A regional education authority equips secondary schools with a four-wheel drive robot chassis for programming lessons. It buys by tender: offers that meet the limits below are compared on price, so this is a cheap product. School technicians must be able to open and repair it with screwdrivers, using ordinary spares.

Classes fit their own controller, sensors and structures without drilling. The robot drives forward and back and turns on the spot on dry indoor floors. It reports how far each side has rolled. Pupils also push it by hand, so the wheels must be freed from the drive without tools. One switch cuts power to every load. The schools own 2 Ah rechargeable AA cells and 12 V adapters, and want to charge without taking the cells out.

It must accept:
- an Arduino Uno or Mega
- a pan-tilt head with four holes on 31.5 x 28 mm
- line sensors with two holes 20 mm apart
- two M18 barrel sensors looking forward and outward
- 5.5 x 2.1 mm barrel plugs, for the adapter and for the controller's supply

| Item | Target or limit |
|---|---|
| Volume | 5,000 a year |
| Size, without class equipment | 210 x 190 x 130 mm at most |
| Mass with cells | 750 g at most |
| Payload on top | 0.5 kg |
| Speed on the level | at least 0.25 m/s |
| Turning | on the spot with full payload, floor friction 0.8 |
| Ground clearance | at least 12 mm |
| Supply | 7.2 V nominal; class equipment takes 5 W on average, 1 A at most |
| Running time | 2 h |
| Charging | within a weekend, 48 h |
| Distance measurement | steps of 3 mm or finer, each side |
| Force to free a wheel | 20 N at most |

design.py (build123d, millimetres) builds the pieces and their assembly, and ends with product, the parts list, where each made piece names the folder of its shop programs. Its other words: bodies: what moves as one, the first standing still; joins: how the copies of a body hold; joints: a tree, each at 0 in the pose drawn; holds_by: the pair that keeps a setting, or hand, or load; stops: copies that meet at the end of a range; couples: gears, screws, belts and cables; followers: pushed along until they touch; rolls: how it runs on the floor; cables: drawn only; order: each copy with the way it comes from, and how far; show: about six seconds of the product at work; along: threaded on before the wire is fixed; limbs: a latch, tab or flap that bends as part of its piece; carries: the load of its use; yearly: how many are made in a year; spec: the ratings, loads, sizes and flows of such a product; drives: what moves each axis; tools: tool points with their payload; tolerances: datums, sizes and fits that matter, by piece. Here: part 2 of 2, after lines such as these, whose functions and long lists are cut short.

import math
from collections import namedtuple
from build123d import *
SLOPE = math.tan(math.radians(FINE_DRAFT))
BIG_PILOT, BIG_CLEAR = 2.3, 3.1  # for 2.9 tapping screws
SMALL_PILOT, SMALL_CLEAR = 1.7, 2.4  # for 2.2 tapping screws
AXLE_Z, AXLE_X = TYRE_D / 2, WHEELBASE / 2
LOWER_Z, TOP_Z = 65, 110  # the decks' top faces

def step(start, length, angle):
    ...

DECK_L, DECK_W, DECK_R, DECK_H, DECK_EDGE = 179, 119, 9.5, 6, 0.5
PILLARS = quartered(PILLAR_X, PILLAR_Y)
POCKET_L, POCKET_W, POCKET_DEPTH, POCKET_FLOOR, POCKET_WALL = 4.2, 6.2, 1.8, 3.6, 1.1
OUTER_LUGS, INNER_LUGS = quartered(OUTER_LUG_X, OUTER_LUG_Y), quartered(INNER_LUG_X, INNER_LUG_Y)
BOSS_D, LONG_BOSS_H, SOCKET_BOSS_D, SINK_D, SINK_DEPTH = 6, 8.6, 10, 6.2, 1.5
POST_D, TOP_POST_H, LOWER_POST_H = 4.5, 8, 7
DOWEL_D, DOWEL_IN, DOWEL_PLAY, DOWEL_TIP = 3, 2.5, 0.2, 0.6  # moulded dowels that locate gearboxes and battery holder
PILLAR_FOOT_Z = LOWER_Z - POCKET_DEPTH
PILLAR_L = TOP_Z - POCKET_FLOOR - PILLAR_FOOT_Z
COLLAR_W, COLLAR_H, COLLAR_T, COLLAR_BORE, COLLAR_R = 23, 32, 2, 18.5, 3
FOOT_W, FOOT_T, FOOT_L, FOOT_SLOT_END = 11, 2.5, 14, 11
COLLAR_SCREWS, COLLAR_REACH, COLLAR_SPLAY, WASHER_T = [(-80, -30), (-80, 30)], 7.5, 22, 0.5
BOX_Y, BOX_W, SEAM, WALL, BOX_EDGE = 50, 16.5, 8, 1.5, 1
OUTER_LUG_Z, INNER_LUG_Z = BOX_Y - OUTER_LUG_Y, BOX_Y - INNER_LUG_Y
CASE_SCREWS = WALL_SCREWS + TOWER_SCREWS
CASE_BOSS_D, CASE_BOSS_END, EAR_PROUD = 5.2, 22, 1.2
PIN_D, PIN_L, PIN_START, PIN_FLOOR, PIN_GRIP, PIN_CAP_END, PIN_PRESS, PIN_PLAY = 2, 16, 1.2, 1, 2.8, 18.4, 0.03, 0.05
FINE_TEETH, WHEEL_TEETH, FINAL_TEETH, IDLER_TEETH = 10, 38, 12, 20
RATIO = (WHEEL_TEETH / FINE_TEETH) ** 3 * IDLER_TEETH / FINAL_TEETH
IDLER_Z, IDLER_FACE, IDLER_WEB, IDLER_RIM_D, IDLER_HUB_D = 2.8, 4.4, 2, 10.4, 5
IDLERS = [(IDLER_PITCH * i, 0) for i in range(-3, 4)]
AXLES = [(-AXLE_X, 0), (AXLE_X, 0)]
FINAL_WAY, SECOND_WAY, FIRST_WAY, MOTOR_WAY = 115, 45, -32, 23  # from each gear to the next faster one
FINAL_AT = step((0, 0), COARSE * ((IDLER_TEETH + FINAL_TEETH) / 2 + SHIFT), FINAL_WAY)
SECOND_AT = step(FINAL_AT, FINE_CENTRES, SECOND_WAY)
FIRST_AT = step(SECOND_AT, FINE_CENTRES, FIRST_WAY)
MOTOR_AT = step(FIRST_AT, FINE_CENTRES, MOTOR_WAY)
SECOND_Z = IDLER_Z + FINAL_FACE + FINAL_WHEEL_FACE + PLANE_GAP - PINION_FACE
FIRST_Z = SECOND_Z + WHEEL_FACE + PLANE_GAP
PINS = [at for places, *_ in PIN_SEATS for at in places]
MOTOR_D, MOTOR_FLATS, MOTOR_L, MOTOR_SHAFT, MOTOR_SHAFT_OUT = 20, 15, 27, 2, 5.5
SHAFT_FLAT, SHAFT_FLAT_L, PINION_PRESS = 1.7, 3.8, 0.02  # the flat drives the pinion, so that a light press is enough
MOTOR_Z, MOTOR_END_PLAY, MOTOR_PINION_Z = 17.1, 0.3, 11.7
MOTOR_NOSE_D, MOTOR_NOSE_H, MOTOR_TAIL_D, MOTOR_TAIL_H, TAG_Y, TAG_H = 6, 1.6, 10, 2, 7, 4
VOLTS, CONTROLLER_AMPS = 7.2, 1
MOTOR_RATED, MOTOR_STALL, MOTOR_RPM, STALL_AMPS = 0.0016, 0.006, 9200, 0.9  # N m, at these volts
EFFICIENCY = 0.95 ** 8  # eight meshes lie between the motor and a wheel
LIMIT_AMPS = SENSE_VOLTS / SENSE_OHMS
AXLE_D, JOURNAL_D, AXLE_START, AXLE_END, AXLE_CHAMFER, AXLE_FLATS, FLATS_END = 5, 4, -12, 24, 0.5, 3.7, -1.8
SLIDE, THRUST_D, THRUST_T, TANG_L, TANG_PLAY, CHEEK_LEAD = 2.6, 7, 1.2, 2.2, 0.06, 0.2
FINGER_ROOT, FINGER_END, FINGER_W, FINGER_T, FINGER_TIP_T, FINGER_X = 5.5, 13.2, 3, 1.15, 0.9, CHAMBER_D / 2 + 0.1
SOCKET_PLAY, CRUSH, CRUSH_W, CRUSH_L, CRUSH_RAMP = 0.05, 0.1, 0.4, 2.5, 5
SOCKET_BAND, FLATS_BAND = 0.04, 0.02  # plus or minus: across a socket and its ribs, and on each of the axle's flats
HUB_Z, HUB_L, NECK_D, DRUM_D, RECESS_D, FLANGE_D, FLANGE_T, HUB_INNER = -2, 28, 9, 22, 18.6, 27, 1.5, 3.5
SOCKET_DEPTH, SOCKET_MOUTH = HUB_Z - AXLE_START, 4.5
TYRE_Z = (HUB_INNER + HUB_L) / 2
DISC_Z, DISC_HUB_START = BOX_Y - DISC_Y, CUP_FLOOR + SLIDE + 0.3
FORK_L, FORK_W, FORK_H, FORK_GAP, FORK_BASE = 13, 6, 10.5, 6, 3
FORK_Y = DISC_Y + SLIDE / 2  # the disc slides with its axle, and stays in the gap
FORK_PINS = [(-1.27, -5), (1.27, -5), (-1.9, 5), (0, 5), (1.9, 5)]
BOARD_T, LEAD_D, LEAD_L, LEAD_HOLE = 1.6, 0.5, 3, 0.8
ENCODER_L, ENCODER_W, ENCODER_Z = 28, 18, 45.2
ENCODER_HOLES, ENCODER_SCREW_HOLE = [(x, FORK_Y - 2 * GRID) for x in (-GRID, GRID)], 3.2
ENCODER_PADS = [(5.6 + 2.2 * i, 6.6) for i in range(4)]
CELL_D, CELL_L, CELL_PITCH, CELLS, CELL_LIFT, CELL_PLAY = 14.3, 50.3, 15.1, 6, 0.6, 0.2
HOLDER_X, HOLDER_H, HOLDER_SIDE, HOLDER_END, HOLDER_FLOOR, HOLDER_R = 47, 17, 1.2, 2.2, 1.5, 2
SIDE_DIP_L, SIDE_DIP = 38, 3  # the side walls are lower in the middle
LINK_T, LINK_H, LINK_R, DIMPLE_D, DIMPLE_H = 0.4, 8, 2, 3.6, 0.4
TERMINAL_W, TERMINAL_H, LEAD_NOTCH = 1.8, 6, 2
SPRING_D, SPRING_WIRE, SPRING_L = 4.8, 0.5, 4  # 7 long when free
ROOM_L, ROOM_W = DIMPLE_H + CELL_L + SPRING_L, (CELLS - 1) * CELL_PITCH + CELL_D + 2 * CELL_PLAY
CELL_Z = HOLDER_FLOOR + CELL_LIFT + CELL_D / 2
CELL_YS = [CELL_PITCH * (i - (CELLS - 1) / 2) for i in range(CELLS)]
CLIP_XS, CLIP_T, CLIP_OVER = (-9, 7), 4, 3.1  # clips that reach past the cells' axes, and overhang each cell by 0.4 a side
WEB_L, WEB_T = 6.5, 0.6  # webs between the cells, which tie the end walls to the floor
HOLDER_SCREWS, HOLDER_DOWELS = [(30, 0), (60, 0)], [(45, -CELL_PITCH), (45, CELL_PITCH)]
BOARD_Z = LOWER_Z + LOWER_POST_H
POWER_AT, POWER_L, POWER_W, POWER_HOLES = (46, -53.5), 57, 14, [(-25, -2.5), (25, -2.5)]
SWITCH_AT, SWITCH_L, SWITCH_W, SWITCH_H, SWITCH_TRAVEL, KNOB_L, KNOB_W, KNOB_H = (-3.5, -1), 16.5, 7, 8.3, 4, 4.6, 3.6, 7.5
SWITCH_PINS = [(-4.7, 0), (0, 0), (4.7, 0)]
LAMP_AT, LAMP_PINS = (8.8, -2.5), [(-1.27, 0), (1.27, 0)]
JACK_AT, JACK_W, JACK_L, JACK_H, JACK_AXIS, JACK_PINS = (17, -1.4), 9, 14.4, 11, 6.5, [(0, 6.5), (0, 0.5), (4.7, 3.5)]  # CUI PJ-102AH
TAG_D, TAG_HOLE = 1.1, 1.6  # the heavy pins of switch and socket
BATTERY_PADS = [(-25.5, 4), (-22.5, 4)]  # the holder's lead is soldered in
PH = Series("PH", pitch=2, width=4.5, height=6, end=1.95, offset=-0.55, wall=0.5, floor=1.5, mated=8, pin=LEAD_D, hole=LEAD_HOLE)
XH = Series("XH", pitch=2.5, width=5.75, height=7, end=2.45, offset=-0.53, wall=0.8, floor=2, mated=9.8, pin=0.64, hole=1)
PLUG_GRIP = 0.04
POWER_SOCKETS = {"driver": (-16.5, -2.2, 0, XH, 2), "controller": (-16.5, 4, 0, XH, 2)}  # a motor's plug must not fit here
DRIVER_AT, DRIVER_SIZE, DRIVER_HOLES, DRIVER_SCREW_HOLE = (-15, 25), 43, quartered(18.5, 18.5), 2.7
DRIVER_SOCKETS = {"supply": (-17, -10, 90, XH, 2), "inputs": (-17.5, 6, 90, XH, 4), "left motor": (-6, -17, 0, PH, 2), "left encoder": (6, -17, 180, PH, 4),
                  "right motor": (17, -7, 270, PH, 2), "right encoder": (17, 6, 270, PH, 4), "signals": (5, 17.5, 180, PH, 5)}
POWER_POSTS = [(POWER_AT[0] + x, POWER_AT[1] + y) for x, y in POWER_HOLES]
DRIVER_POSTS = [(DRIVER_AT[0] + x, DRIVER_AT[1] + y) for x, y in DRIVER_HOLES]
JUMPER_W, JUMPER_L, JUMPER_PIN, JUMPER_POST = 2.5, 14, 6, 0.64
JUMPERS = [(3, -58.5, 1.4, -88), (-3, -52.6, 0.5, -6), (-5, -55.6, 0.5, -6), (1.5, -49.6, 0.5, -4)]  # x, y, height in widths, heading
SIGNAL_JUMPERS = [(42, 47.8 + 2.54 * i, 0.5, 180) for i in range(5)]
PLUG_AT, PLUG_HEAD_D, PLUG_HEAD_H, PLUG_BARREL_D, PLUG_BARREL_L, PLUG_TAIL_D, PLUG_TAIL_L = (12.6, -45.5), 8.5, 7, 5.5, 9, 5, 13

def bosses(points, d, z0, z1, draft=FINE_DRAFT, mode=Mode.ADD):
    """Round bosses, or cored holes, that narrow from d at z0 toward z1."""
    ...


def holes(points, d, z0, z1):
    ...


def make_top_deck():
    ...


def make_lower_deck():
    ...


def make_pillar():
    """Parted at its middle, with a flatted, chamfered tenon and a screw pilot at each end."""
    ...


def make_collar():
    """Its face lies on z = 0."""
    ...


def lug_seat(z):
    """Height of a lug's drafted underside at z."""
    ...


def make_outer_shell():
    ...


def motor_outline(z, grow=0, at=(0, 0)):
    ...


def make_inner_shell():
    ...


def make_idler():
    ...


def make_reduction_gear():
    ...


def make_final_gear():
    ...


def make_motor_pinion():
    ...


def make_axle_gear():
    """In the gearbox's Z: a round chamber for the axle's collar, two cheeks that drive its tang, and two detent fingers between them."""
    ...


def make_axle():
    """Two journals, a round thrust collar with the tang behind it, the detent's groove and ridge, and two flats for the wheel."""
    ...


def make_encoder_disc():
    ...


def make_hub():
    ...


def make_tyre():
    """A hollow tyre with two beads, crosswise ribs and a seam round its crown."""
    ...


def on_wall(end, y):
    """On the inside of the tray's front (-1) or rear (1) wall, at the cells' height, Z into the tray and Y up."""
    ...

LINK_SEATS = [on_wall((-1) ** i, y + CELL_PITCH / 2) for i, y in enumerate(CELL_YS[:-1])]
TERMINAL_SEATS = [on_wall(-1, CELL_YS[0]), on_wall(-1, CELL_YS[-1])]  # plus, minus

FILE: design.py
def make_battery_tray():
    with BuildPart() as tray:
        with BuildSketch():
            RectangleRounded(ROOM_L + 2 * HOLDER_END, ROOM_W + 2 * HOLDER_SIDE, HOLDER_R)
        extrude(amount=HOLDER_H)
        block(ROOM_L, ROOM_W, HOLDER_FLOOR, HOLDER_H, mode=Mode.SUBTRACT)
        with BuildSketch(Plane.XZ):
            with Locations((0, HOLDER_H)):
                RectangleRounded(SIDE_DIP_L, 2 * SIDE_DIP, HOLDER_R)
        extrude(amount=ROOM_W, both=True, mode=Mode.SUBTRACT)
        for x in CLIP_XS:
            block(CLIP_T, ROOM_W, HOLDER_FLOOR, CELL_Z + CLIP_OVER, (x, 0))
        with BuildSketch(Plane.YZ):
            with Locations(*[(y, CELL_Z + CELL_PLAY) for y in CELL_YS]):
                Circle(CELL_D / 2 + CELL_PLAY)
        extrude(amount=ROOM_L / 4, both=True, mode=Mode.SUBTRACT)
        for i, y in enumerate(CELL_YS[:-1]):  # each web stands opposite a link
            with BuildSketch(Plane.XZ.offset(-y - (CELL_PITCH - WEB_T) / 2)):
                wall = -(-1) ** i * ROOM_L / 2
                Polygon((wall, HOLDER_FLOOR), (wall + (-1) ** i * WEB_L, HOLDER_FLOOR), (wall, HOLDER_H - SIDE_DIP), align=None)
            extrude(amount=-WEB_T)
        for seats, contact in ((LINK_SEATS, link_outline()), (TERMINAL_SEATS, terminal_outline())):
            for seat in seats:
                extrude(seat * contact, amount=-LINK_T, mode=Mode.SUBTRACT)
        for y in (CELL_YS[0], CELL_YS[-1]):
            block(2 * HOLDER_END, LEAD_NOTCH, CELL_Z + TERMINAL_H, HOLDER_H, (-ROOM_L / 2, y), Mode.SUBTRACT)
        holes([(x - HOLDER_X, y) for x, y in HOLDER_SCREWS], BIG_CLEAR, 0, HOLDER_FLOOR)
        holes([(x - HOLDER_X, y) for x, y in HOLDER_DOWELS], DOWEL_D + 2 * DOWEL_PLAY, 0, HOLDER_FLOOR)
    return tray.part


def link_outline():
    with BuildSketch(mode=Mode.PRIVATE) as outline:
        RectangleRounded(CELL_PITCH + LINK_H, LINK_H, LINK_R)
    return outline.sketch


def terminal_outline():
    """A contact plate, and the tag for its lead, which ends below the tray's rim."""
    with BuildSketch(mode=Mode.PRIVATE) as outline:
        RectangleRounded(LINK_H, LINK_H, LINK_R)
        Rectangle(TERMINAL_W, TERMINAL_H, align=(Align.CENTER, Align.MIN))
    return outline.sketch


def contact_plate(outline, dimples):
    """It lies flush in the wall, so that a cell's nub meets only the dimple's slope of 30 degrees."""
    with BuildPart() as plate:
        extrude(outline, amount=-LINK_T)
        bosses(dimples, DIMPLE_D, 0, DIMPLE_H, 60)
    return plate.part


def make_cell_link():
    return contact_plate(link_outline(), [(-CELL_PITCH / 2, 0), (CELL_PITCH / 2, 0)])


def make_cell_terminal():
    return contact_plate(terminal_outline(), [(0, 0)])


def make_contact_spring():
    with BuildPart() as spring:
        bosses([(0, 0)], SPRING_D, 0, SPRING_L, 0)
        holes([(0, 0)], SPRING_D - 2 * SPRING_WIRE, 0, SPRING_L)
    return spring.part


# ---------------------------------------------------------------- boards

def socket_pins(series, ways):
    return [(series.pitch * (i - (ways - 1) / 2), 0) for i in range(ways)]


def placed(points, x, y, turn=0):
    return [tuple((Pos(x, y) * Rot(0, 0, turn) * Pos(*p)).position)[:2] for p in points]


def bare_board(length, width, screws, screw_d, leads=(), tags=(), sockets=()):
    with BuildPart() as board:
        with BuildSketch():
            Rectangle(length, width)
        extrude(amount=BOARD_T)
        holes(screws, screw_d, 0, BOARD_T)
        if leads:
            holes(leads, LEAD_HOLE, 0, BOARD_T)
        if tags:
            holes(tags, TAG_HOLE, 0, BOARD_T)
        for x, y, turn, series, ways in sockets:
            holes(placed(socket_pins(series, ways), x, y, turn), series.hole, 0, BOARD_T)
    return board.part


def make_power_board():
    leads, tags = BATTERY_PADS + placed(LAMP_PINS, *LAMP_AT), placed(SWITCH_PINS, *SWITCH_AT) + placed(JACK_PINS, *JACK_AT)
    return bare_board(POWER_L, POWER_W, POWER_HOLES, SMALL_CLEAR, leads, tags, POWER_SOCKETS.values())


def make_driver_board():
    return bare_board(DRIVER_SIZE, DRIVER_SIZE, DRIVER_HOLES, DRIVER_SCREW_HOLE, sockets=DRIVER_SOCKETS.values())


def make_encoder_board():
    return bare_board(ENCODER_L, ENCODER_W, ENCODER_HOLES, ENCODER_SCREW_HOLE, FORK_PINS + ENCODER_PADS)


# ---------------------------------------------------------------- bought parts

def block(length, width, z0, z1, at=(0, 0), mode=Mode.ADD):
    with Locations((*at, (z0 + z1) / 2)):
        Box(length, width, abs(z1 - z0), mode=mode)


def make_tapping_screw(d, length):
    head, high, point = 0.95 * d, 0.83 * d, 0.8 * d
    with BuildPart() as screw:
        with BuildSketch(Plane.XZ):
            with BuildLine():
                Polyline((0.62 * d, high), (0, high), (0, -length), (0.1 * d, -length), (d / 2, point - length), (d / 2, 0), (head, 0), (head, 0.48 * d))
                TangentArc((head, 0.48 * d), (0.62 * d, high), tangent=(0, 1))
            make_face()
        revolve(axis=Axis.Z)
        block(d, 0.22 * d, high / 2, high, mode=Mode.SUBTRACT)
        block(0.22 * d, d, high / 2, high, mode=Mode.SUBTRACT)
    return screw.part


def make_washer():
    with BuildPart() as washer:
        bosses([(0, 0)], 7, 0, WASHER_T, 0)
        holes([(0, 0)], 3.2, 0, WASHER_T)
    return washer.part


def make_gear_pin():
    with BuildPart() as pin:
        bosses([(0, 0)], PIN_D, 0, PIN_L, 0)
        chamfer(pin.edges().filter_by(GeomType.CIRCLE), 0.2)
    return pin.part


def make_cell():
    with BuildPart() as cell:
        bosses([(0, 0)], CELL_D, 0, CELL_L - 1.2, 0)
        chamfer(cell.edges().filter_by(GeomType.CIRCLE), 0.4)
        bosses([(0, 0)], 5.1, CELL_L - 1.2, CELL_L, 0)
    return cell.part


def make_motor_can():
    """Its front face lies on z = 0, the can above it."""
    with BuildPart() as can:
        extrude(motor_outline(0), amount=MOTOR_L)
        bosses([(0, 0)], MOTOR_NOSE_D, 0, -MOTOR_NOSE_H, 0)
        bosses([(0, 0)], MOTOR_TAIL_D, MOTOR_L, MOTOR_L + MOTOR_TAIL_H, 0)
        for y in (-TAG_Y, TAG_Y):
            block(2, 0.5, MOTOR_L, MOTOR_L + TAG_H, (0, y))
        holes([(0, 0)], MOTOR_SHAFT + 0.06, -MOTOR_NOSE_H, MOTOR_L + 1)
    return can.part


def make_motor_shaft():
    with BuildPart() as shaft:
        bosses([(0, 0)], MOTOR_SHAFT, -MOTOR_SHAFT_OUT, MOTOR_L + 0.9, 0)
        chamfer(shaft.edges().filter_by(GeomType.CIRCLE), 0.2)
        block(MOTOR_SHAFT, MOTOR_SHAFT, -MOTOR_SHAFT_OUT, SHAFT_FLAT_L - MOTOR_SHAFT_OUT, (0, SHAFT_FLAT), Mode.SUBTRACT)
    return shaft.part


def make_optical_fork():
    with BuildPart() as fork:
        block(FORK_W, FORK_L, 0, FORK_H)
        block(FORK_W, FORK_GAP, FORK_BASE, FORK_H, mode=Mode.SUBTRACT)
        bosses(FORK_PINS, LEAD_D, 0, -LEAD_L, 0)
    return fork.part


def make_switch_case():
    with BuildPart() as case:
        block(SWITCH_L, SWITCH_W, 0, SWITCH_H)
        block(KNOB_L + SWITCH_TRAVEL, KNOB_W + 0.2, SWITCH_H - 4, SWITCH_H, mode=Mode.SUBTRACT)
        block(KNOB_L + 2 * SWITCH_TRAVEL + 2, KNOB_W + 2, SWITCH_H - 4, SWITCH_H - 0.6, mode=Mode.SUBTRACT)
        bosses(SWITCH_PINS, TAG_D, 0, -LEAD_L, 0)
    return case.part


def make_switch_slider():
    with BuildPart() as slider:
        block(KNOB_L + SWITCH_TRAVEL + 1, KNOB_W + 1.8, SWITCH_H - 3.95, SWITCH_H - 0.65)
        block(KNOB_L, KNOB_W, SWITCH_H - 1, SWITCH_H + KNOB_H)
        fillet(slider.edges().group_by(Axis.Z)[-1], 0.4)
    return slider.part


def make_lamp():
    with BuildPart() as lamp:
        bosses([(0, 0)], 5, 0, 8.6, 0)
        fillet(lamp.edges().group_by(Axis.Z)[-1], 2.45)
        bosses([(0, 0)], 5.8, 0, 1, 0)
        bosses(LAMP_PINS, 0.5, 0, -4, 0)
    return lamp.part


def make_charge_jack():
    """Barrel socket 5.5 x 2.1, its mouth toward -y."""
    mouth = Plane.XZ.offset(JACK_L / 2)
    with BuildPart() as jack:
        block(JACK_W, 3.5, 0, JACK_H, (0, 1.75 - JACK_L / 2))
        with BuildSketch(mouth):
            Rectangle(JACK_W - 0.6, JACK_AXIS, align=(Align.CENTER, Align.MIN))
            with Locations((0, JACK_AXIS)):
                Circle(JACK_W / 2 - 0.3)
        extrude(amount=-JACK_L)
        with BuildSketch(mouth):
            with Locations((0, JACK_AXIS)):
                Circle(3.15)
                Circle(1, mode=Mode.SUBTRACT)
        extrude(amount=-10, mode=Mode.SUBTRACT)
        bosses(JACK_PINS, TAG_D, 1, -LEAD_L, 0)
    return jack.part


def make_socket(series, ways):
    length, middle = series.pitch * (ways - 1) + 2 * series.end, (0, series.offset)
    with BuildPart() as socket:
        block(length, series.width, 0, series.height, middle)
        block(length - 2 * series.wall, series.width - 2 * series.wall, series.floor, series.height, middle, Mode.SUBTRACT)
        block(1.2, 2, series.floor + 1, series.height, (0, series.offset + series.width / 2), Mode.SUBTRACT)  # keyway
        bosses(socket_pins(series, ways), series.pin, 0, -LEAD_L, 0)
    return socket.part


def make_plug(series, ways):
    length, middle = series.pitch * (ways - 1) + 2 * series.end, (0, series.offset)
    width = series.width - 2 * series.wall + PLUG_GRIP
    with BuildPart() as plug:
        block(length - 2 * series.wall + PLUG_GRIP, width, series.floor, series.mated, middle)
        block(length, width, series.mated - 1, series.mated, middle)
        block(1, 1.4, series.floor + 1.5, series.mated, (0, series.offset + series.width / 2 - series.wall))  # key
    return plug.part


def make_jumper_plug():
    """A crimped 0.64 square pin in its sleeve, along +x from the wire's end."""
    with BuildPart() as plug:
        for length, side in ((JUMPER_L, JUMPER_W), (JUMPER_L + JUMPER_PIN, JUMPER_POST)):
            Box(length, side, side, align=(Align.MIN, Align.CENTER, Align.CENTER))
    return plug.part


def make_barrel_plug():
    """Right-angle plug 5.5 x 2.1, standing on its barrel, its lead toward +y."""
    with BuildPart() as plug:
        bosses([(0, 0)], PLUG_HEAD_D, PLUG_BARREL_L, PLUG_BARREL_L + PLUG_HEAD_H, 0)
        fillet(plug.edges().group_by(Axis.Z)[-1], 1)
        bosses([(0, 0)], PLUG_BARREL_D, 0, PLUG_BARREL_L, 0)
        holes([(0, 0)], 2.1, 0, PLUG_BARREL_L)
        with BuildSketch(Plane.XZ):
            with Locations((0, PLUG_BARREL_L + PLUG_HEAD_H / 2)):
                Circle(PLUG_TAIL_D / 2)
        extrude(amount=-PLUG_TAIL_L, taper=3)
    return plug.part


# ---------------------------------------------------------------- places

def meshed(turn, teeth, way, other_teeth):
    """The turn of a gear that lies along way from one that stands at turn, with a tooth in each gap."""
    return way + 180 - (0.5 - (way - turn) * teeth / 360) * 360 / other_teeth


FINAL_TURN = meshed(0, IDLER_TEETH, FINAL_WAY, FINAL_TEETH)
SECOND_TURN = meshed(FINAL_TURN, WHEEL_TEETH, SECOND_WAY, FINE_TEETH)
FIRST_TURN = meshed(SECOND_TURN, WHEEL_TEETH, FIRST_WAY, FINE_TEETH)
MOTOR_TURN = meshed(FIRST_TURN, WHEEL_TEETH, MOTOR_WAY, FINE_TEETH)

OVER, HALF_TURN = Rot(180, 0, 0), Rot(0, 0, 180)
LEFT = Plane((0, -BOX_Y, AXLE_Z), x_dir=(-1, 0, 0), z_dir=(0, 1, 0)).location
RIGHT = HALF_TURN * LEFT
SIDES = (LEFT, RIGHT)
WHEELS = [side * Pos(*at) for side in SIDES for at in AXLES]  # left rear, left front, right front, right rear
ENCODERS = [turn * Pos(-AXLE_X, FORK_Y, ENCODER_Z) * OVER for turn in (HALF_TURN, Location())]
COLLARS = [Pos(x, y, LOWER_Z) * Rot(0, 0, -math.copysign(COLLAR_SPLAY, y)) for x, y in COLLAR_SCREWS]
FOOT_SLOPE = (COLLAR_REACH - COLLAR_T) * SLOPE
POWER, DRIVER = Pos(*POWER_AT, BOARD_Z), Pos(*DRIVER_AT, BOARD_Z)
ON_BOARD = Pos(0, 0, BOARD_T)
SOCKETS = {name: (board * ON_BOARD * Pos(x, y) * Rot(0, 0, turn), series, ways)
           for board, sockets in ((POWER, POWER_SOCKETS), (DRIVER, DRIVER_SOCKETS)) for name, (x, y, turn, series, ways) in sockets.items()}
TWO_WAY, FOUR_WAY, FIVE_WAY = ([place for place, series, ways in SOCKETS.values() if (series, ways) == (PH, n)] for n in (2, 4, 5))
SUPPLIES, INPUTS = [SOCKETS[name][0] for name in ("driver", "controller", "supply")], SOCKETS["inputs"][0]
JUMPER_PLACES = [Pos(x, y, LOWER_Z + level * JUMPER_W) * Rot(0, 0, turn) for x, y, level, turn in JUMPERS + SIGNAL_JUMPERS]
HOLDER = Pos(HOLDER_X, 0, LOWER_Z)
MINUS_ENDS = [HOLDER * on_wall((-1) ** i, y) for i, y in enumerate(CELL_YS)]
LINKS, TERMINALS = ([HOLDER * seat for seat in seats] for seats in (LINK_SEATS, TERMINAL_SEATS))

if __name__ == "__main__":
    pillar, collar, washer = make_pillar(), make_collar(), make_washer()
    outer_shell, inner_shell, gear_pin = make_outer_shell(), make_inner_shell(), make_gear_pin()
    idler, final_gear, reduction_gear, motor_pinion = make_idler(), make_final_gear(), make_reduction_gear(), make_motor_pinion()
    motor_can, motor_shaft = make_motor_can(), make_motor_shaft()
    axle, axle_gear, hub, tyre = make_axle(), make_axle_gear(), make_hub(), make_tyre()
    encoder_disc, encoder_board, optical_fork = make_encoder_disc(), make_encoder_board(), make_optical_fork()
    link, terminal, spring, cell = make_cell_link(), make_cell_terminal(), make_contact_spring(), make_cell()
    socket_2, socket_4, plug_2, plug_4, jumper_plug = make_socket(PH, 2), make_socket(PH, 4), make_plug(PH, 2), make_plug(PH, 4), make_jumper_plug()
    supply_socket, supply_plug = make_socket(XH, 2), make_plug(XH, 2)
    deck_screw, case_screw, board_screw = make_tapping_screw(2.9, 9.5), make_tapping_screw(2.2, 19), make_tapping_screw(2.2, 6.5)
    assembly = Compound(children=[
        Pos(0, 0, LOWER_Z) * make_lower_deck(),  # Lower deck-1
        Pos(0, 0, TOP_Z) * make_top_deck(),  # Top deck-1
        *[Pos(*at, PILLAR_FOOT_Z + PILLAR_L / 2) * pillar for at in PILLARS],  # Pillar
        *[Pos(*at, LOWER_Z - POCKET_FLOOR) * OVER * deck_screw for at in PILLARS],  # Pillar screw
        *[Pos(*at, TOP_Z - SINK_DEPTH) * deck_screw for at in PILLARS],  # Pillar screw
        *[place * Plane((-COLLAR_REACH, 0, 0), x_dir=(0, 1, 0), z_dir=(1, 0, 0)).location * collar for place in COLLARS],  # Sensor collar
        *[place * Pos(0, 0, FOOT_T - FOOT_SLOPE) * washer for place in COLLARS],  # Collar washer
        *[place * Pos(0, 0, FOOT_T - FOOT_SLOPE + WASHER_T) * deck_screw for place in COLLARS],  # Collar screw
        *[side * outer_shell for side in SIDES],  # Outer shell
        *[side * inner_shell for side in SIDES],  # Inner shell
        *[side * Pos(*at, CASE_BOSS_END) * case_screw for side in SIDES for at in CASE_SCREWS],  # Case screw
        *[Pos(*at, AXLE_Z + lug_seat(OUTER_LUG_Z)) * OVER * deck_screw for at in OUTER_LUGS],  # Gearbox screw
        *[Pos(*at, AXLE_Z + lug_seat(INNER_LUG_Z)) * OVER * deck_screw for at in INNER_LUGS],  # Gearbox screw
        *[side * Pos(*at, PIN_START) * gear_pin for side in SIDES for at in PINS],  # Gear pin
        *[side * Pos(*at, IDLER_Z) * Rot(0, 0, (i + 1) % 2 * 180 / IDLER_TEETH) * idler for side in SIDES for i, at in enumerate(IDLERS)],  # Idler
        *[side * Pos(*FINAL_AT, IDLER_Z) * Rot(0, 0, FINAL_TURN) * final_gear for side in SIDES],  # Final gear
        *[side * Pos(*SECOND_AT, SECOND_Z) * Rot(0, 0, SECOND_TURN) * reduction_gear for side in SIDES],  # Reduction gear
        *[side * Pos(*FIRST_AT, FIRST_Z) * Rot(0, 0, FIRST_TURN) * reduction_gear for side in SIDES],  # Reduction gear
        *[side * Pos(*MOTOR_AT, MOTOR_PINION_Z) * Rot(0, 0, MOTOR_TURN) * motor_pinion for side in SIDES],  # Motor pinion
        *[side * Pos(*MOTOR_AT, MOTOR_Z) * motor_can for side in SIDES],  # Motor
        *[side * Pos(*MOTOR_AT, MOTOR_Z) * Rot(0, 0, MOTOR_TURN) * motor_shaft for side in SIDES],  # Motor shaft
        *[wheel * axle for wheel in WHEELS],  # Axle
        *[wheel * axle_gear for wheel in WHEELS],  # Axle gear
        *[wheel * Pos(0, 0, HUB_Z) * OVER * hub for wheel in WHEELS],  # Hub
        *[wheel * Pos(0, 0, HUB_Z - TYRE_Z) * tyre for wheel in WHEELS],  # Tyre
        *[wheel * Pos(0, 0, DISC_Z) * encoder_disc for wheel in WHEELS[::2]],  # Encoder disc
        *[place * encoder_board for place in ENCODERS],  # Encoder board
        *[place * ON_BOARD * optical_fork for place in ENCODERS],  # Encoder fork
        *[place * Pos(*at, BOARD_T) * deck_screw for place in ENCODERS for at in ENCODER_HOLES],  # Encoder screw
        HOLDER * make_battery_tray(),  # Battery tray-1
        *[Pos(*at, LOWER_Z + HOLDER_FLOOR) * deck_screw for at in HOLDER_SCREWS],  # Tray screw
        *[place * link for place in LINKS],  # Cell link
        *[place * terminal for place in TERMINALS],  # Cell terminal
        *[place * spring for place in MINUS_ENDS],  # Contact spring
        *[place * Pos(0, 0, SPRING_L) * cell for place in MINUS_ENDS],  # Cell
        POWER * make_power_board(),  # Power board-1
        POWER * ON_BOARD * Pos(*SWITCH_AT) * make_switch_case(),  # Power switch-1
        POWER * ON_BOARD * Pos(SWITCH_AT[0] + SWITCH_TRAVEL / 2, SWITCH_AT[1]) * make_switch_slider(),  # Switch slider-1
        POWER * ON_BOARD * Pos(*LAMP_AT) * make_lamp(),  # Power lamp-1
        POWER * ON_BOARD * Pos(*JACK_AT) * make_charge_jack(),  # Charge jack-1
        DRIVER * make_driver_board(),  # Driver board-1
        *[Pos(*at, BOARD_Z + BOARD_T) * board_screw for at in POWER_POSTS + DRIVER_POSTS],  # Board screw
        *[place * socket_2 for place in TWO_WAY],  # Two-way socket
        *[place * socket_4 for place in FOUR_WAY],  # Four-way socket
        FIVE_WAY[0] * make_socket(PH, 5),  # Five-way socket-1
        *[place * supply_socket for place in SUPPLIES],  # Supply socket
        INPUTS * make_socket(XH, 4),  # Input socket-1
        *[place * plug_2 for place in TWO_WAY],  # Two-way plug
        *[place * plug_4 for place in FOUR_WAY],  # Four-way plug
        FIVE_WAY[0] * make_plug(PH, 5),  # Five-way plug-1
        *[place * supply_plug for place in SUPPLIES],  # Supply plug
        INPUTS * make_plug(XH, 4),  # Input plug-1
        *[place * jumper_plug for place in JUMPER_PLACES],  # Jumper plug
        Pos(*PLUG_AT, LOWER_Z) * make_barrel_plug(),  # Barrel plug-1
    ])


# ---------------------------------------------------------------- product

def copies(name, numbers):
    return [f"{name}-{n}" for n in numbers]


def spot(place, x=0, y=0, z=0):
    return [round(v, 3) for v in (place * Pos(x, y, z)).position]


def made(folder, material, finish):
    return {"folder": folder, "material": material, "finish": finish}


def detent_fingers(name, n):
    """The two fingers of an axle gear, as limbs that bend outward about their roots."""
    wheel, root = WHEELS[n - 1], FINGER_X + FINGER_T / 2
    return [{"name": f"{name} finger {k}", "of": f"Axle gear-{n}", "range": [0, 3.5],
             "box": [[min(i * JOURNAL_D / 2, i * 5.2), -FINGER_W / 2 - 0.2, FINGER_ROOT + 0.05], [max(i * JOURNAL_D / 2, i * 5.2), FINGER_W / 2 + 0.2, FINGER_END + 0.1]],
             "at": spot(wheel, i * root, 0, FINGER_ROOT), "axis": spot(Location((0, 0, 0), wheel.orientation), 0, i, 0)} for k, i in ((1, 1), (2, -1))]

def drive_module(k, side):
    """Bodies, joints, couples, joins and steps of the left (0) or right (1) module."""
    place, inboard = SIDES[k], [0, 1 - 2 * k, 0]
    outboard = [0, -inboard[1], 0]
    shell, base, motor, shaft, pinion, final, disc = (f"{name}-{k + 1}" for name in ("Outer shell", "Inner shell", "Motor", "Motor shaft", "Motor pinion", "Final gear", "Encoder disc"))
    second, first = f"Reduction gear-{k + 1}", f"Reduction gear-{k + 3}"
    idlers, pins = copies("Idler", range(7 * k + 1, 7 * k + 8)), copies("Gear pin", range(10 * k + 1, 10 * k + 11))
    numbers = (2 * k + 1, 2 * k + 2)
    corners = list(zip([f"{side} {end}" for end in (("front", "rear") if k else ("rear", "front"))], numbers, AXLES))
    # name, copies, place and toothed copy of everything that turns
    wheels = [(f"{corner} wheel", [f"Axle gear-{n}"], at, f"Axle gear-{n}") for corner, n, at in corners]
    middle = [(f"{side} idler {i + 1}", [name], at, name) for i, (name, at) in enumerate(zip(idlers, IDLERS))]
    row = [wheels[0], *middle, wheels[1]][::1 if k else -1]
    train = [middle[3], (f"{side} final gear", [final], FINAL_AT, final), (f"{side} second gear", [second], SECOND_AT, second),
             (f"{side} first gear", [first], FIRST_AT, first), (f"{side} motor", [shaft, pinion], MOTOR_AT, pinion)]
    ratios = [1] * 8 + [IDLER_TEETH / FINAL_TEETH] + [WHEEL_TEETH / FINE_TEETH] * 3
    meshes = [*zip(row, row[1:]), *zip(train, train[1:])]
    limbs = [(limb, n) for corner, n, _ in corners for limb in detent_fingers(corner, n)]
    return {
        "bodies": {**{name: parts for name, parts, _, _ in row + train[1:]},
                   **{f"{corner} axle": [f"{name}-{n}" for name in ("Axle", "Hub", "Tyre")] + [disc] * (n % 2) for corner, n, _ in corners}},
        "joints": [*[{"name": name, "type": "hinge", "on": "frame", "moves": name, "at": spot(place, *at, SEAM), "axis": [0, -1, 0]} for name, _, at, _ in row + train[1:]],
                   *[{"name": f"{corner} disconnect", "type": "turn-slide", "on": f"{corner} wheel", "moves": f"{corner} axle", "at": spot(place, *at, SEAM), "axis": outboard,
                      "range": {"slide": [0, SLIDE], "turn": [0, 360]}, "after": {f"{corner} disconnect.slide": SLIDE},
                      "holds_by": [f"Axle gear-{n}", f"Axle-{n}"]} for corner, n, at in corners]],
        "stops": [{"joint": f"{corner} disconnect.slide", "at": at, "between": [f"Axle-{n}", other]} for corner, n, _ in corners for at, other in ((0, f"Axle gear-{n}"), (SLIDE, shell))],
        "limbs": [limb for limb, _ in limbs],
        "followers": [{"joint": limb["name"], "between": [limb["name"], f"Axle-{n}"], "toward": -1} for limb, n in limbs],
        "couples": [{"follows": b[0], "drive": a[0], "ratio": -ratio, "between": [b[3], a[3]]} for (a, b), ratio in zip(meshes, ratios)],
        # One motor turns both wheels of its side: the torque listed at the front wheel is what the two share
        # A turn on the spot with full payload asks 0.082 N m of a side, at a friction of 0.8. The peak is that at the driver's current limit.
        "drives": [{"joint": f"{side} front wheel", "by": [motor, shaft], "rated": round(MOTOR_RATED * RATIO * EFFICIENCY, 3),
                    "peak": round(MOTOR_STALL * LIMIT_AMPS / STALL_AMPS * RATIO * EFFICIENCY, 2), "speed": round(6 * MOTOR_RPM / RATIO)}],
        "joins": [*[[pin, base, "press"] for pin in pins], [pinion, shaft, "press"], [disc, f"Axle-{numbers[0]}", "press"],
                  *[[f"Hub-{n}", f"Axle-{n}", "press"] for n in numbers], *[[f"Tyre-{n}", f"Hub-{n}", "press"] for n in numbers],
                  [f"Encoder fork-{k + 1}", f"Encoder board-{k + 1}", "solder"]],
        # The inner shell lies open side up, and everything drops in from above; the outer shell comes down empty.
        "steps": [
            {"group": f"{side} motor", "steps": [{"put": [motor, shaft]}, put([pinion], outboard, 10)]},
            *[{"group": f"axle {n}", "steps": [{"put": [f"Axle gear-{n}"]}, put([f"Axle-{n}"], outboard, 25)]} for n in numbers],
            {"group": f"{side} gearbox", "steps": [
                {"put": [base]}, put(pins, outboard, 20), put([f"@{side} motor"], outboard, 45),
                put([first], outboard, 20), put([second], outboard, 20), put([final], outboard, 20), put(idlers[::2], outboard, 20), put(idlers[1::2], outboard, 20),
                *[put([f"@axle {n}"], outboard, 30) for n in numbers],
                put([shell], outboard, 35), put(copies("Case screw", range(6 * k + 1, 6 * k + 7)), inboard, 45), put([disc], inboard, 30)]},
            {"group": f"{side} encoder", "steps": [{"put": [f"Encoder board-{k + 1}"]}, put([f"Encoder fork-{k + 1}"], DOWN, 10)]},
            *[{"group": f"wheel {n}", "steps": [{"put": [f"Hub-{n}"]}, put([f"Tyre-{n}"], outboard, 35)]} for n in numbers]],
    }


def put(names, way, travel):
    return {"put": names, "from": way, "travel": travel}


def wire(d, finish, points, start, end):
    """A wire on the frame through points, leaving along start and arriving along end."""
    points = [Vector(*p) for p in points]
    ways = [Vector(*start), *[(b - a).normalized() + (c - b).normalized() for a, b, c in zip(points, points[1:], points[2:])], Vector(*end)]
    return {"d": d, "finish": f"{finish} plastic", "through": [["frame", [round(v, 2) for v in p], [round(v, 3) for v in w.normalized()]] for p, w in zip(points, ways)]}


def harness(d, finishes, starts, start, route, ends, end):
    """Wires side by side; route lists the middle of the bundle, each point with the step from wire to wire."""
    middle = (len(finishes) - 1) / 2
    return [wire(d, finish, [starts[i], *[tuple(Vector(*p[:3]) + Vector(*p[3:]) * (i - middle)) for p in route], ends[i]], start, end[i] if len(end) > 3 else end)
            for i, finish in enumerate(finishes)]


def plug_ends(name):
    place, series, ways = SOCKETS[name]
    return [spot(place, x, series.offset, series.mated) for x, _ in socket_pins(series, ways)]


UP, DOWN = [0, 0, 1], [0, 0, -1]
RED, BROWN, ORANGE, YELLOW = "#b0182c", "#4a3028", "#e8781e", "#e8c81e"
PAIR, RIBBON, ENCODER_LEAD = (RED, "black"), (BROWN, RED, ORANGE, YELLOW), (RED, "black", BROWN, BROWN)
SIGNAL_LEAD = ("black", BROWN, RED, ORANGE, YELLOW)
MOTOR_TAGS = [[spot(side, MOTOR_AT[0], MOTOR_AT[1] + y, MOTOR_Z + MOTOR_L + TAG_H) for y in (TAG_Y, -TAG_Y)] for side in SIDES]
ENCODER_ENDS = [[spot(place, *at) for at in ENCODER_PADS] for place in ENCODERS]
BATTERY_ENDS = [spot(POWER * ON_BOARD, *at) for at in BATTERY_PADS]
CELL_TAGS = [spot(place, 0, TERMINAL_H, -LINK_T / 2) for place in TERMINALS]
PLUG_TAIL = (PLUG_AT[0], PLUG_AT[1] + PLUG_TAIL_L, LOWER_Z + PLUG_BARREL_L + PLUG_HEAD_H / 2)
TIE_AT, TIE_R = (-36, -16.4, 78.4), 3.8
MOTOR_NAME = "brushed DC motor 170, 7.2 V 2 W, 9200 rpm, with a flat on its shaft and suppression capacitor"
HOLDER_NAME = "battery holder 6 x AA, flat, with cell clips, coil springs and leads"
DRIVER_PARTS = [*copies("Two-way socket", (1, 2)), *copies("Four-way socket", (1, 2)), "Five-way socket-1", "Supply socket-3", "Input socket-1"]
PLUGS = [*copies("Two-way plug", (1, 2)), *copies("Four-way plug", (1, 2)), "Five-way plug-1", *copies("Supply plug", (1, 2, 3)), "Input plug-1"]
MODULES = [drive_module(0, "left"), drive_module(1, "right")]


def gathered(key):
    return [item for module in MODULES for item in module[key]]


product = {
    "name": "Four-wheel-drive robot chassis",
    "yearly": 5000,
    "pieces": {
        "Lower deck": made("lower_deck", "ABS", "black plastic"),
        "Top deck": made("top_deck", "ABS", "black plastic"),
        "Pillar": made("pillar", "ABS", "black plastic"),
        "Sensor collar": made("sensor_collar", "ABS", "black plastic"),
        "Outer shell": made("outer_shell", "ABS", "black plastic"),
        "Inner shell": made("inner_shell", "ABS", "black plastic"),
        "Idler": made("idler", "acetal (POM)", "white plastic"),
        "Final gear": made("final_gear", "acetal (POM)", "white plastic"),
        "Reduction gear": made("reduction_gear", "acetal (POM)", "white plastic"),
        "Motor pinion": made("motor_pinion", "acetal (POM)", "white plastic"),
        "Axle gear": made("axle_gear", "acetal (POM)", "white plastic"),
        "Axle": made("axle", "cold-heading steel C10C", "zinc steel"),
        "Hub": made("hub", "ABS", "black plastic"),
        "Tyre": made("tyre", "rubber NR", "black rubber"),
        "Encoder disc": made("encoder_disc", "ABS", "black plastic"),
        "Power board": made("power_board", "FR4", "#b4c49a plastic"),
        "Driver board": made("driver_board", "FR4", "red plastic"),
        "Encoder board": made("encoder_board", "FR4", "black plastic"),
        "Battery tray": {"bought": HOLDER_NAME, "finish": "black plastic", "material": "PP", "grams": 16},
        "Cell link": {"bought": HOLDER_NAME, "finish": "nickel", "material": "steel", "grams": 0.6},
        "Cell terminal": {"bought": HOLDER_NAME, "finish": "nickel", "material": "steel", "grams": 0.2},
        "Contact spring": {"bought": HOLDER_NAME, "finish": "nickel", "material": "spring steel", "grams": 0.1},
        "Motor": {"bought": MOTOR_NAME, "finish": "zinc steel", "material": "steel", "grams": 27},
        "Motor shaft": {"bought": MOTOR_NAME, "finish": "steel", "material": "steel", "grams": 0.8},
        "Encoder fork": {"bought": "two-channel slotted optical encoder sensor 3.3 V, 6 mm gap", "finish": "black plastic", "material": "PC", "grams": 0.8},
        "Power switch": {"bought": "slide switch 16.5 x 7 for boards, changeover, 3 A", "finish": "nickel", "material": "steel", "grams": 2},
        "Switch slider": {"bought": "slide switch 16.5 x 7 for boards, changeover, 3 A", "finish": "black plastic", "material": "PA6", "grams": 0.3},
        "Power lamp": {"bought": "LED 5", "finish": "#b0283c plastic"},
        "Charge jack": {"bought": "DC barrel socket PJ-102AH, 5.5 x 2.1, 5 A", "finish": "black plastic", "material": "PBT-GF30", "grams": 1.5},
        "Two-way socket": {"bought": "JST PH socket B2B-PH-K, 2 A", "finish": "white plastic", "material": "PA6", "grams": 0.3},
        "Four-way socket": {"bought": "JST PH socket B4B-PH-K, 2 A", "finish": "white plastic", "material": "PA6", "grams": 0.5},
        "Five-way socket": {"bought": "JST PH socket B5B-PH-K, 2 A", "finish": "white plastic", "material": "PA6", "grams": 0.6},
        "Supply socket": {"bought": "JST XH socket B2B-XH-A, 3 A", "finish": "white plastic", "material": "PA6", "grams": 0.4},
        "Input socket": {"bought": "JST XH socket B4B-XH-A, 3 A", "finish": "white plastic", "material": "PA6", "grams": 0.6},
        "Two-way plug": {"bought": "JST PH plug PHR-2 with crimped contacts, 2 A", "finish": "white plastic", "material": "PA6", "grams": 0.3},
        "Four-way plug": {"bought": "JST PH plug PHR-4 with crimped contacts, 2 A", "finish": "white plastic", "material": "PA6", "grams": 0.5},
        "Five-way plug": {"bought": "JST PH plug PHR-5 with crimped contacts, 2 A", "finish": "white plastic", "material": "PA6", "grams": 0.6},
        "Supply plug": {"bought": "JST XH plug XHP-2 with crimped contacts, 3 A", "finish": "white plastic", "material": "PA6", "grams": 0.4},
        "Input plug": {"bought": "JST XH plug XHP-4 with crimped contacts, 3 A", "finish": "white plastic", "material": "PA6", "grams": 0.6},
        "Jumper plug": {"bought": "jumper wire pin plug 2.54", "finish": "#303034 plastic", "material": "PA6", "grams": 0.2},
        "Barrel plug": {"bought": "right-angle DC barrel plug 5.5 x 2.1", "finish": "black plastic", "material": "PVC", "grams": 3},
        "Cell": {"bought": "CELL AA", "finish": "#202024 paint", "grams": 26},  # six NiMH cells, 7.2 V 2 Ah, which the user loads
        "Gear pin": {"bought": "ISO2338 2x16"},
        "Collar washer": {"bought": "ISO7089 M3"},
        "Case screw": {"bought": "TAPPING 2.2x19"},
        "Board screw": {"bought": "TAPPING 2.2x6.5"},
        **{f"{name} screw": {"bought": "TAPPING 2.9x9.5"} for name in ("Pillar", "Collar", "Gearbox", "Encoder", "Tray")},
    },
    "bodies": {"frame": ["Lower deck-1"], **MODULES[0]["bodies"], **MODULES[1]["bodies"], "switch": ["Switch slider-1"]},
    "joins": [
        *gathered("joins"),
        *[[f"Cell-{n}", "Battery tray-1", "snap"] for n in range(1, CELLS + 1)],
        *[[name, "Power board-1", "solder"] for name in ["Power switch-1", "Power lamp-1", "Charge jack-1", *copies("Supply socket", (1, 2))]],
        *[[name, "Driver board-1", "solder"] for name in DRIVER_PARTS],
        *[[name, "Lower deck-1", "rests"] for name in ["Barrel plug-1", *copies("Jumper plug", range(2, 10))]],
        *[[plug, plug.replace("plug", "socket"), "press"] for plug in PLUGS],
    ],
    "joints": [*gathered("joints"),
               {"name": "power switch", "type": "slide", "on": "frame", "moves": "switch", "at": spot(POWER * ON_BOARD, *SWITCH_AT, SWITCH_H), "axis": [-1, 0, 0],
                "range": [0, SWITCH_TRAVEL], "holds_by": ["Switch slider-1", "Power switch-1"]}],
    "stops": [*gathered("stops"), *[{"joint": "power switch", "at": at, "between": ["Switch slider-1", "Power switch-1"]} for at in (0, SWITCH_TRAVEL)]],
    "limbs": gathered("limbs"),
    "followers": gathered("followers"),
    "couples": gathered("couples"),
    "drives": gathered("drives"),
    "rolls": {"along": [-1, 0, 0], "wheels": [["left rear wheel", "Tyre-1"], ["left front wheel", "Tyre-2"], ["right front wheel", "Tyre-3"], ["right rear wheel", "Tyre-4"]]},
    # Battery rail, 7.2 V (9 V on alkaline cells), 1.9 A at most: 0.43 A for each motor, 1 A for the user's controller with its servos and sensors, 20 mA for the encoders.
    #   The slide switch breaks the plus to every load; there is no other stop. The 2.6 A resettable fuse lies in the cells' return,
    #   so that it also opens if the barrel plug's sleeve touches any contact in the holder.
    # Charging, for NiMH and with the switch off: a 12 V adapter at the jack feeds a regulator, 90 mA until the pack has 8.5 V, where the current ends.
    # Left and right motor: the two bridges of the driver's DRV8848, by a red and black pair each. It has dead time and a thermal cut-out,
    #   and chops at 0.43 A: a jammed motor takes 1.7 W, and its can stays under 80 C.
    #   Pushed by hand while switched off, the motors feed the rail: a suppressor on the driver holds it under 13.5 V.
    # 3.3 V rail, 20 mA, from the driver's regulator: both encoders, by a four-wire lead each.
    # To the user's controller: the barrel plug on 190 mm of lead, the four bridge inputs on one ribbon, and on a second ground and the four encoder signals at 3.3 V.
    "cables": [
        wire(1.4, RED, [CELL_TAGS[0], (19.8, -43.5, 89.5), (20.4, -49.5, 84), BATTERY_ENDS[0]], UP, DOWN),
        wire(1.4, "black", [CELL_TAGS[1], (19.8, 30.5, 89), (21.5, 10, 86), (22.5, -25, 85.5), (23.3, -42.5, 87.5), (23.5, -48.7, 83), BATTERY_ENDS[1]], UP, DOWN),
        *harness(1.5, PAIR, plug_ends("driver"), UP,
                 [(26, -55.5, 88.5, 1.2, 0, 1.5), (18, -51, 90, 0.8, 1.4, 1), (12.5, -39, 87, 1.4, 1.2, 0), (3, -26.5, 81.5, 0.8, 1.7, 0), (-12, -24, 78.5, 0.2, 1.9, 0),
                  (-33, -18, 77, 0.5, 1.8, 0), (-54, -11, 74.5, 0.8, 1.7, 0), (-66, 0, 72, 1.9, 0, 0), (-57, 11.5, 75, 1.2, 0, -1.5), (-46, 14.5, 85, 0.9, 1.3, -1.2), (-37.5, 15, 89, 0, 1.9, 0)],
                 plug_ends("supply"), DOWN),
        *harness(1.4, ("black", "black"), plug_ends("controller"), UP,
                 [(29, -44, 89.5, 1.5, 0, 0), (22, -32, 92, 1.1, 1, 0), (3, -22.5, 86, 0.5, 1.4, 0), (-16, -20.5, 82, 0.2, 1.45, 0), (-33.5, -18.2, 79.2, 0, 1.5, 0), (-45, -18, 80, 0, 1.5, 0),
                  (-52, -13.5, 80.5, 1.5, 0, 0), (-45, -9, 80.5, 0, -1.5, 0), (-33.5, -15, 79.4, 0, -1.5, 0), (-18, -16, 84, 0, -1.5, 0), (2, -14, 88.5, 0, -1.5, 0),
                  (11, -18, 85, -1.4, -0.5, 0), (12.6, -27, 78.5, -1.5, 0, 0)],
                 [(PLUG_TAIL[0] + x, *PLUG_TAIL[1:]) for x in (0.75, -0.75)], [0, -1, 0]),
        *harness(1.4, PAIR, MOTOR_TAGS[0], [0, 1, 0],
                 [(-19, 3.5, 46, 0, 0, -11), (-12, -1, 47, 0, 0, -6), (-9.5, -11, 48.5, 0.5, 0, -2), (-8.5, -21, 52, 1.5, 0, -0.5), (-8.5, -25, 60, 1.5, 0, 0), (-9, -24.5, 66, 1.5, 0, 0),
                  (-12, -18, 74, 1.5, 0, 0), (-17, -6, 84, 1.5, 0, 0), (-20.5, 2.5, 88, 1.8, 0, 0)], plug_ends("left motor"), DOWN),
        *harness(1.4, PAIR, MOTOR_TAGS[1], [0, -1, 0],
                 [(19, -3.5, 46, 0, 0, -11), (13, 1.5, 47, 0, 0, -6), (12.5, 11, 48.5, 0, 0, -2), (12.8, 21, 52, 0, 1, -1.2), (13.3, 25, 60, 0, 1.5, 0), (13.5, 25, 68, 0, 1.5, 0),
                  (13.5, 22, 82, 1, 1.1, 0), (7.5, 19.5, 87.7, 0, -1, 1.2)], plug_ends("right motor"), DOWN),
        *harness(1, ENCODER_LEAD, ENCODER_ENDS[0], UP,
                 [(43, -12.8, 52.5, 0, 0, -1.1), (28, -17, 52.5, 0, 0, -1.1), (11, -23.5, 53, 0, 0, -1.1), (3, -25, 60, -1.1, 0, 0), (2, -24.5, 66, -1.1, 0, 0),
                  (0, -18, 74, -1.1, 0, 0), (-4.5, -6, 84, -1.1, 0, 0), (-8.3, 3.5, 88, -1.6, 0, 0)], plug_ends("left encoder"), DOWN),
        *harness(1, ENCODER_LEAD, ENCODER_ENDS[1], UP,
                 [(-43, 12.8, 52.5, 0, 0, -1.1), (-26, 17, 52.5, 0, 0, -1.1), (1, 24.5, 53, 0, 0, -1.1), (9, 25, 60, 1.1, 0, 0), (9.8, 25, 70, 1.1, 0, 0),
                  (11.3, 28, 82.5, 0.7, -0.9, 0), (6.3, 30.5, 87.2, 0, -1.5, 0)], plug_ends("right encoder"), DOWN),
        *harness(1.3, RIBBON, plug_ends("inputs"), UP,
                 [(-38, 32, 90, 0, 1.4, 0), (-56, 37, 95, 0, 1.1, -0.8), (-74, 43, 98.5, 0, 0.4, -1.25), (-88, 43.5, 98.5, 0, 0, -1.3), (-95, 33, 97, 0, 0, -1.3), (-89.5, 19.5, 95.5, 0, 0, -1.3),
                  (-78, 19, 93.5, 0, -0.6, -1.15), (-72.5, 20, 86.5, -0.9, -1, 0.1), (-75.5, 13.5, 78, -1.3, 0.2, 0), (-75.5, 2, 75, -0.9, 0.1, -1), (-73.5, -14, 74.5, -0.5, 0, -1.2),
                  (-65, -29.5, 72, -0.4, -0.3, -1.2), (-56, -38, 69.3, 0, -0.5, -1.2), (-43, -37.5, 73, 0, -0.5, -1.2), (-29, -41.5, 76, 0, -0.5, -1.2), (-16, -46.5, 73.5, -0.5, -0.4, -1.15)],
                 [spot(place) for place in JUMPER_PLACES[:len(JUMPERS)]], [step((0, 0), 1, turn) + (0,) for *_, turn in JUMPERS]),
        *harness(1.3, SIGNAL_LEAD, plug_ends("signals"), UP,
                 [(-9, 44, 89, -1.5, 0.6, 0), (0, 49, 96, -0.5, 1.3, 0), (25, 52.5, 97, 0, 1.35, 0), (58, 53, 93, 0, 1.35, 0), (72, 53, 81, 0, 1.35, 0), (60, 53, 68.5, 0, 1.5, 0)],
                 [spot(place) for place in JUMPER_PLACES[len(JUMPERS):]], [-1, 0, 0]),
        wire(0.9, "#b8b4b4", [(TIE_AT[0] + 0.2 * k, TIE_AT[1] + TIE_R * math.cos(k * math.pi / 4), TIE_AT[2] + TIE_R * math.sin(k * math.pi / 4)) for k in range(25)], UP, UP),
    ],
    # Motor and encoder leads are soldered on before their parts go in, the holder's once it is screwed down; they have no steps
    "order": [
        *gathered("steps"),
        {"group": "power", "steps": [
            {"put": ["Power board-1"]}, put(["Power switch-1", "Switch slider-1"], UP, 10),
            put(["Power lamp-1", "Charge jack-1", *copies("Supply socket", (1, 2))], UP, 20)]},
        {"group": "driver", "steps": [{"put": ["Driver board-1"]}, put(DRIVER_PARTS, UP, 10)]},
        {"put": ["Lower deck-1"]},
        put(copies("Pillar", range(1, 5)), UP, 15), put(copies("Pillar screw", range(1, 5)), DOWN, 25),
        put(["@left encoder"], DOWN, 10), put(["@right encoder"], DOWN, 10), put(copies("Encoder screw", range(1, 5)), DOWN, 20),
        put(["@left gearbox"], DOWN, 30), put(["@right gearbox"], DOWN, 30), put(copies("Gearbox screw", range(1, 9)), DOWN, 55),
        put(["Battery tray-1", *copies("Cell link", range(1, CELLS)), *copies("Cell terminal", (1, 2)), *copies("Contact spring", range(1, CELLS + 1))], UP, 45),
        put(copies("Tray screw", (1, 2)), UP, 50),
        put(["@power"], UP, 40), put(["@driver"], UP, 40), put(copies("Board screw", range(1, 7)), UP, 45),
        put(copies("Sensor collar", (1, 2)), UP, 45), put(copies("Collar washer", (1, 2)), UP, 45), put(copies("Collar screw", (1, 2)), UP, 50),
        put(PLUGS, UP, 35),
        {"put": copies("Jumper plug", range(1, 5)), "path": [[-6, 0, 0], [0, 0, 45]]}, put(["Barrel plug-1"], UP, 45),
        put(copies("Jumper plug", (5, 7, 9)), UP, 45), put(copies("Jumper plug", (6, 8)), UP, 45),
        put(copies("Cell", (1, 3, 5)), UP, 45), put(copies("Cell", (2, 4, 6)), UP, 45),
        put(["Top deck-1"], UP, 20), put(copies("Pillar screw", range(5, 9)), UP, 20),
        put(["@wheel 1"], [0, -1, 0], 25), put(["@wheel 2"], [0, -1, 0], 25), put(["@wheel 3"], [0, 1, 0], 25), put(["@wheel 4"], [0, 1, 0], 25),
    ],
    "show": [{"move": {"power switch": SWITCH_TRAVEL}, "seconds": 0.5}, {"light": True, "seconds": 0.3},
             {"move": {"roll": 300}, "seconds": 1.6}, {"move": {"roll": -100}, "seconds": 1.9}, {"move": {"roll": 0}, "seconds": 0.8},
             {"move": {"left front disconnect.slide": SLIDE}, "seconds": 0.3}, {"move": {"left front disconnect.turn": 180}, "seconds": 0.7},
             {"move": {"left front disconnect.slide": 0}, "seconds": 0.3}],
    "tools": [{"on": "Top deck-1", "at": [0, 0, TOP_Z], "payload_kg": 0.5}],
    "carries": [{"on": ["Top deck-1"], "newtons": 5}],
    # Only the crush ribs keep wheels and encoder discs on: their crests, their sockets and the axle's ends are gauged.
    "tolerances": {
        **{name: {"features": [{"at": [0, 0, floor - CRUSH_L / 2], "d": d + over, "size": [-SOCKET_BAND, SOCKET_BAND]} for over in (-CRUSH, SOCKET_PLAY)]}
           for name, d, floor in (("Hub", AXLE_D, SOCKET_DEPTH), ("Encoder disc", JOURNAL_D, AXLE_END - DISC_Z))},
        "Axle": {"features": [{"at": [AXLE_D / 2, 0, AXLE_START + CRUSH_L / 2], "size": "h9"}, {"at": [JOURNAL_D / 2, 0, AXLE_END - CRUSH_L / 2], "size": "h9"},
                              *[{"at": [0, j * AXLE_FLATS / 2, AXLE_START + CRUSH_L / 2], "place": FLATS_BAND} for j in (-1, 1)]]}},
    # The mass is an estimate: 495 g bare and 155 g of cells.
    # Mean draw: 2 W for the motors and encoders, and 5 W for the user's equipment.
    "spec": {"size": [DECK_L, 165, TOP_Z + TOP_POST_H], "grams": 650, "volts": VOLTS, "watts": 7, "run_hours": 2},
}
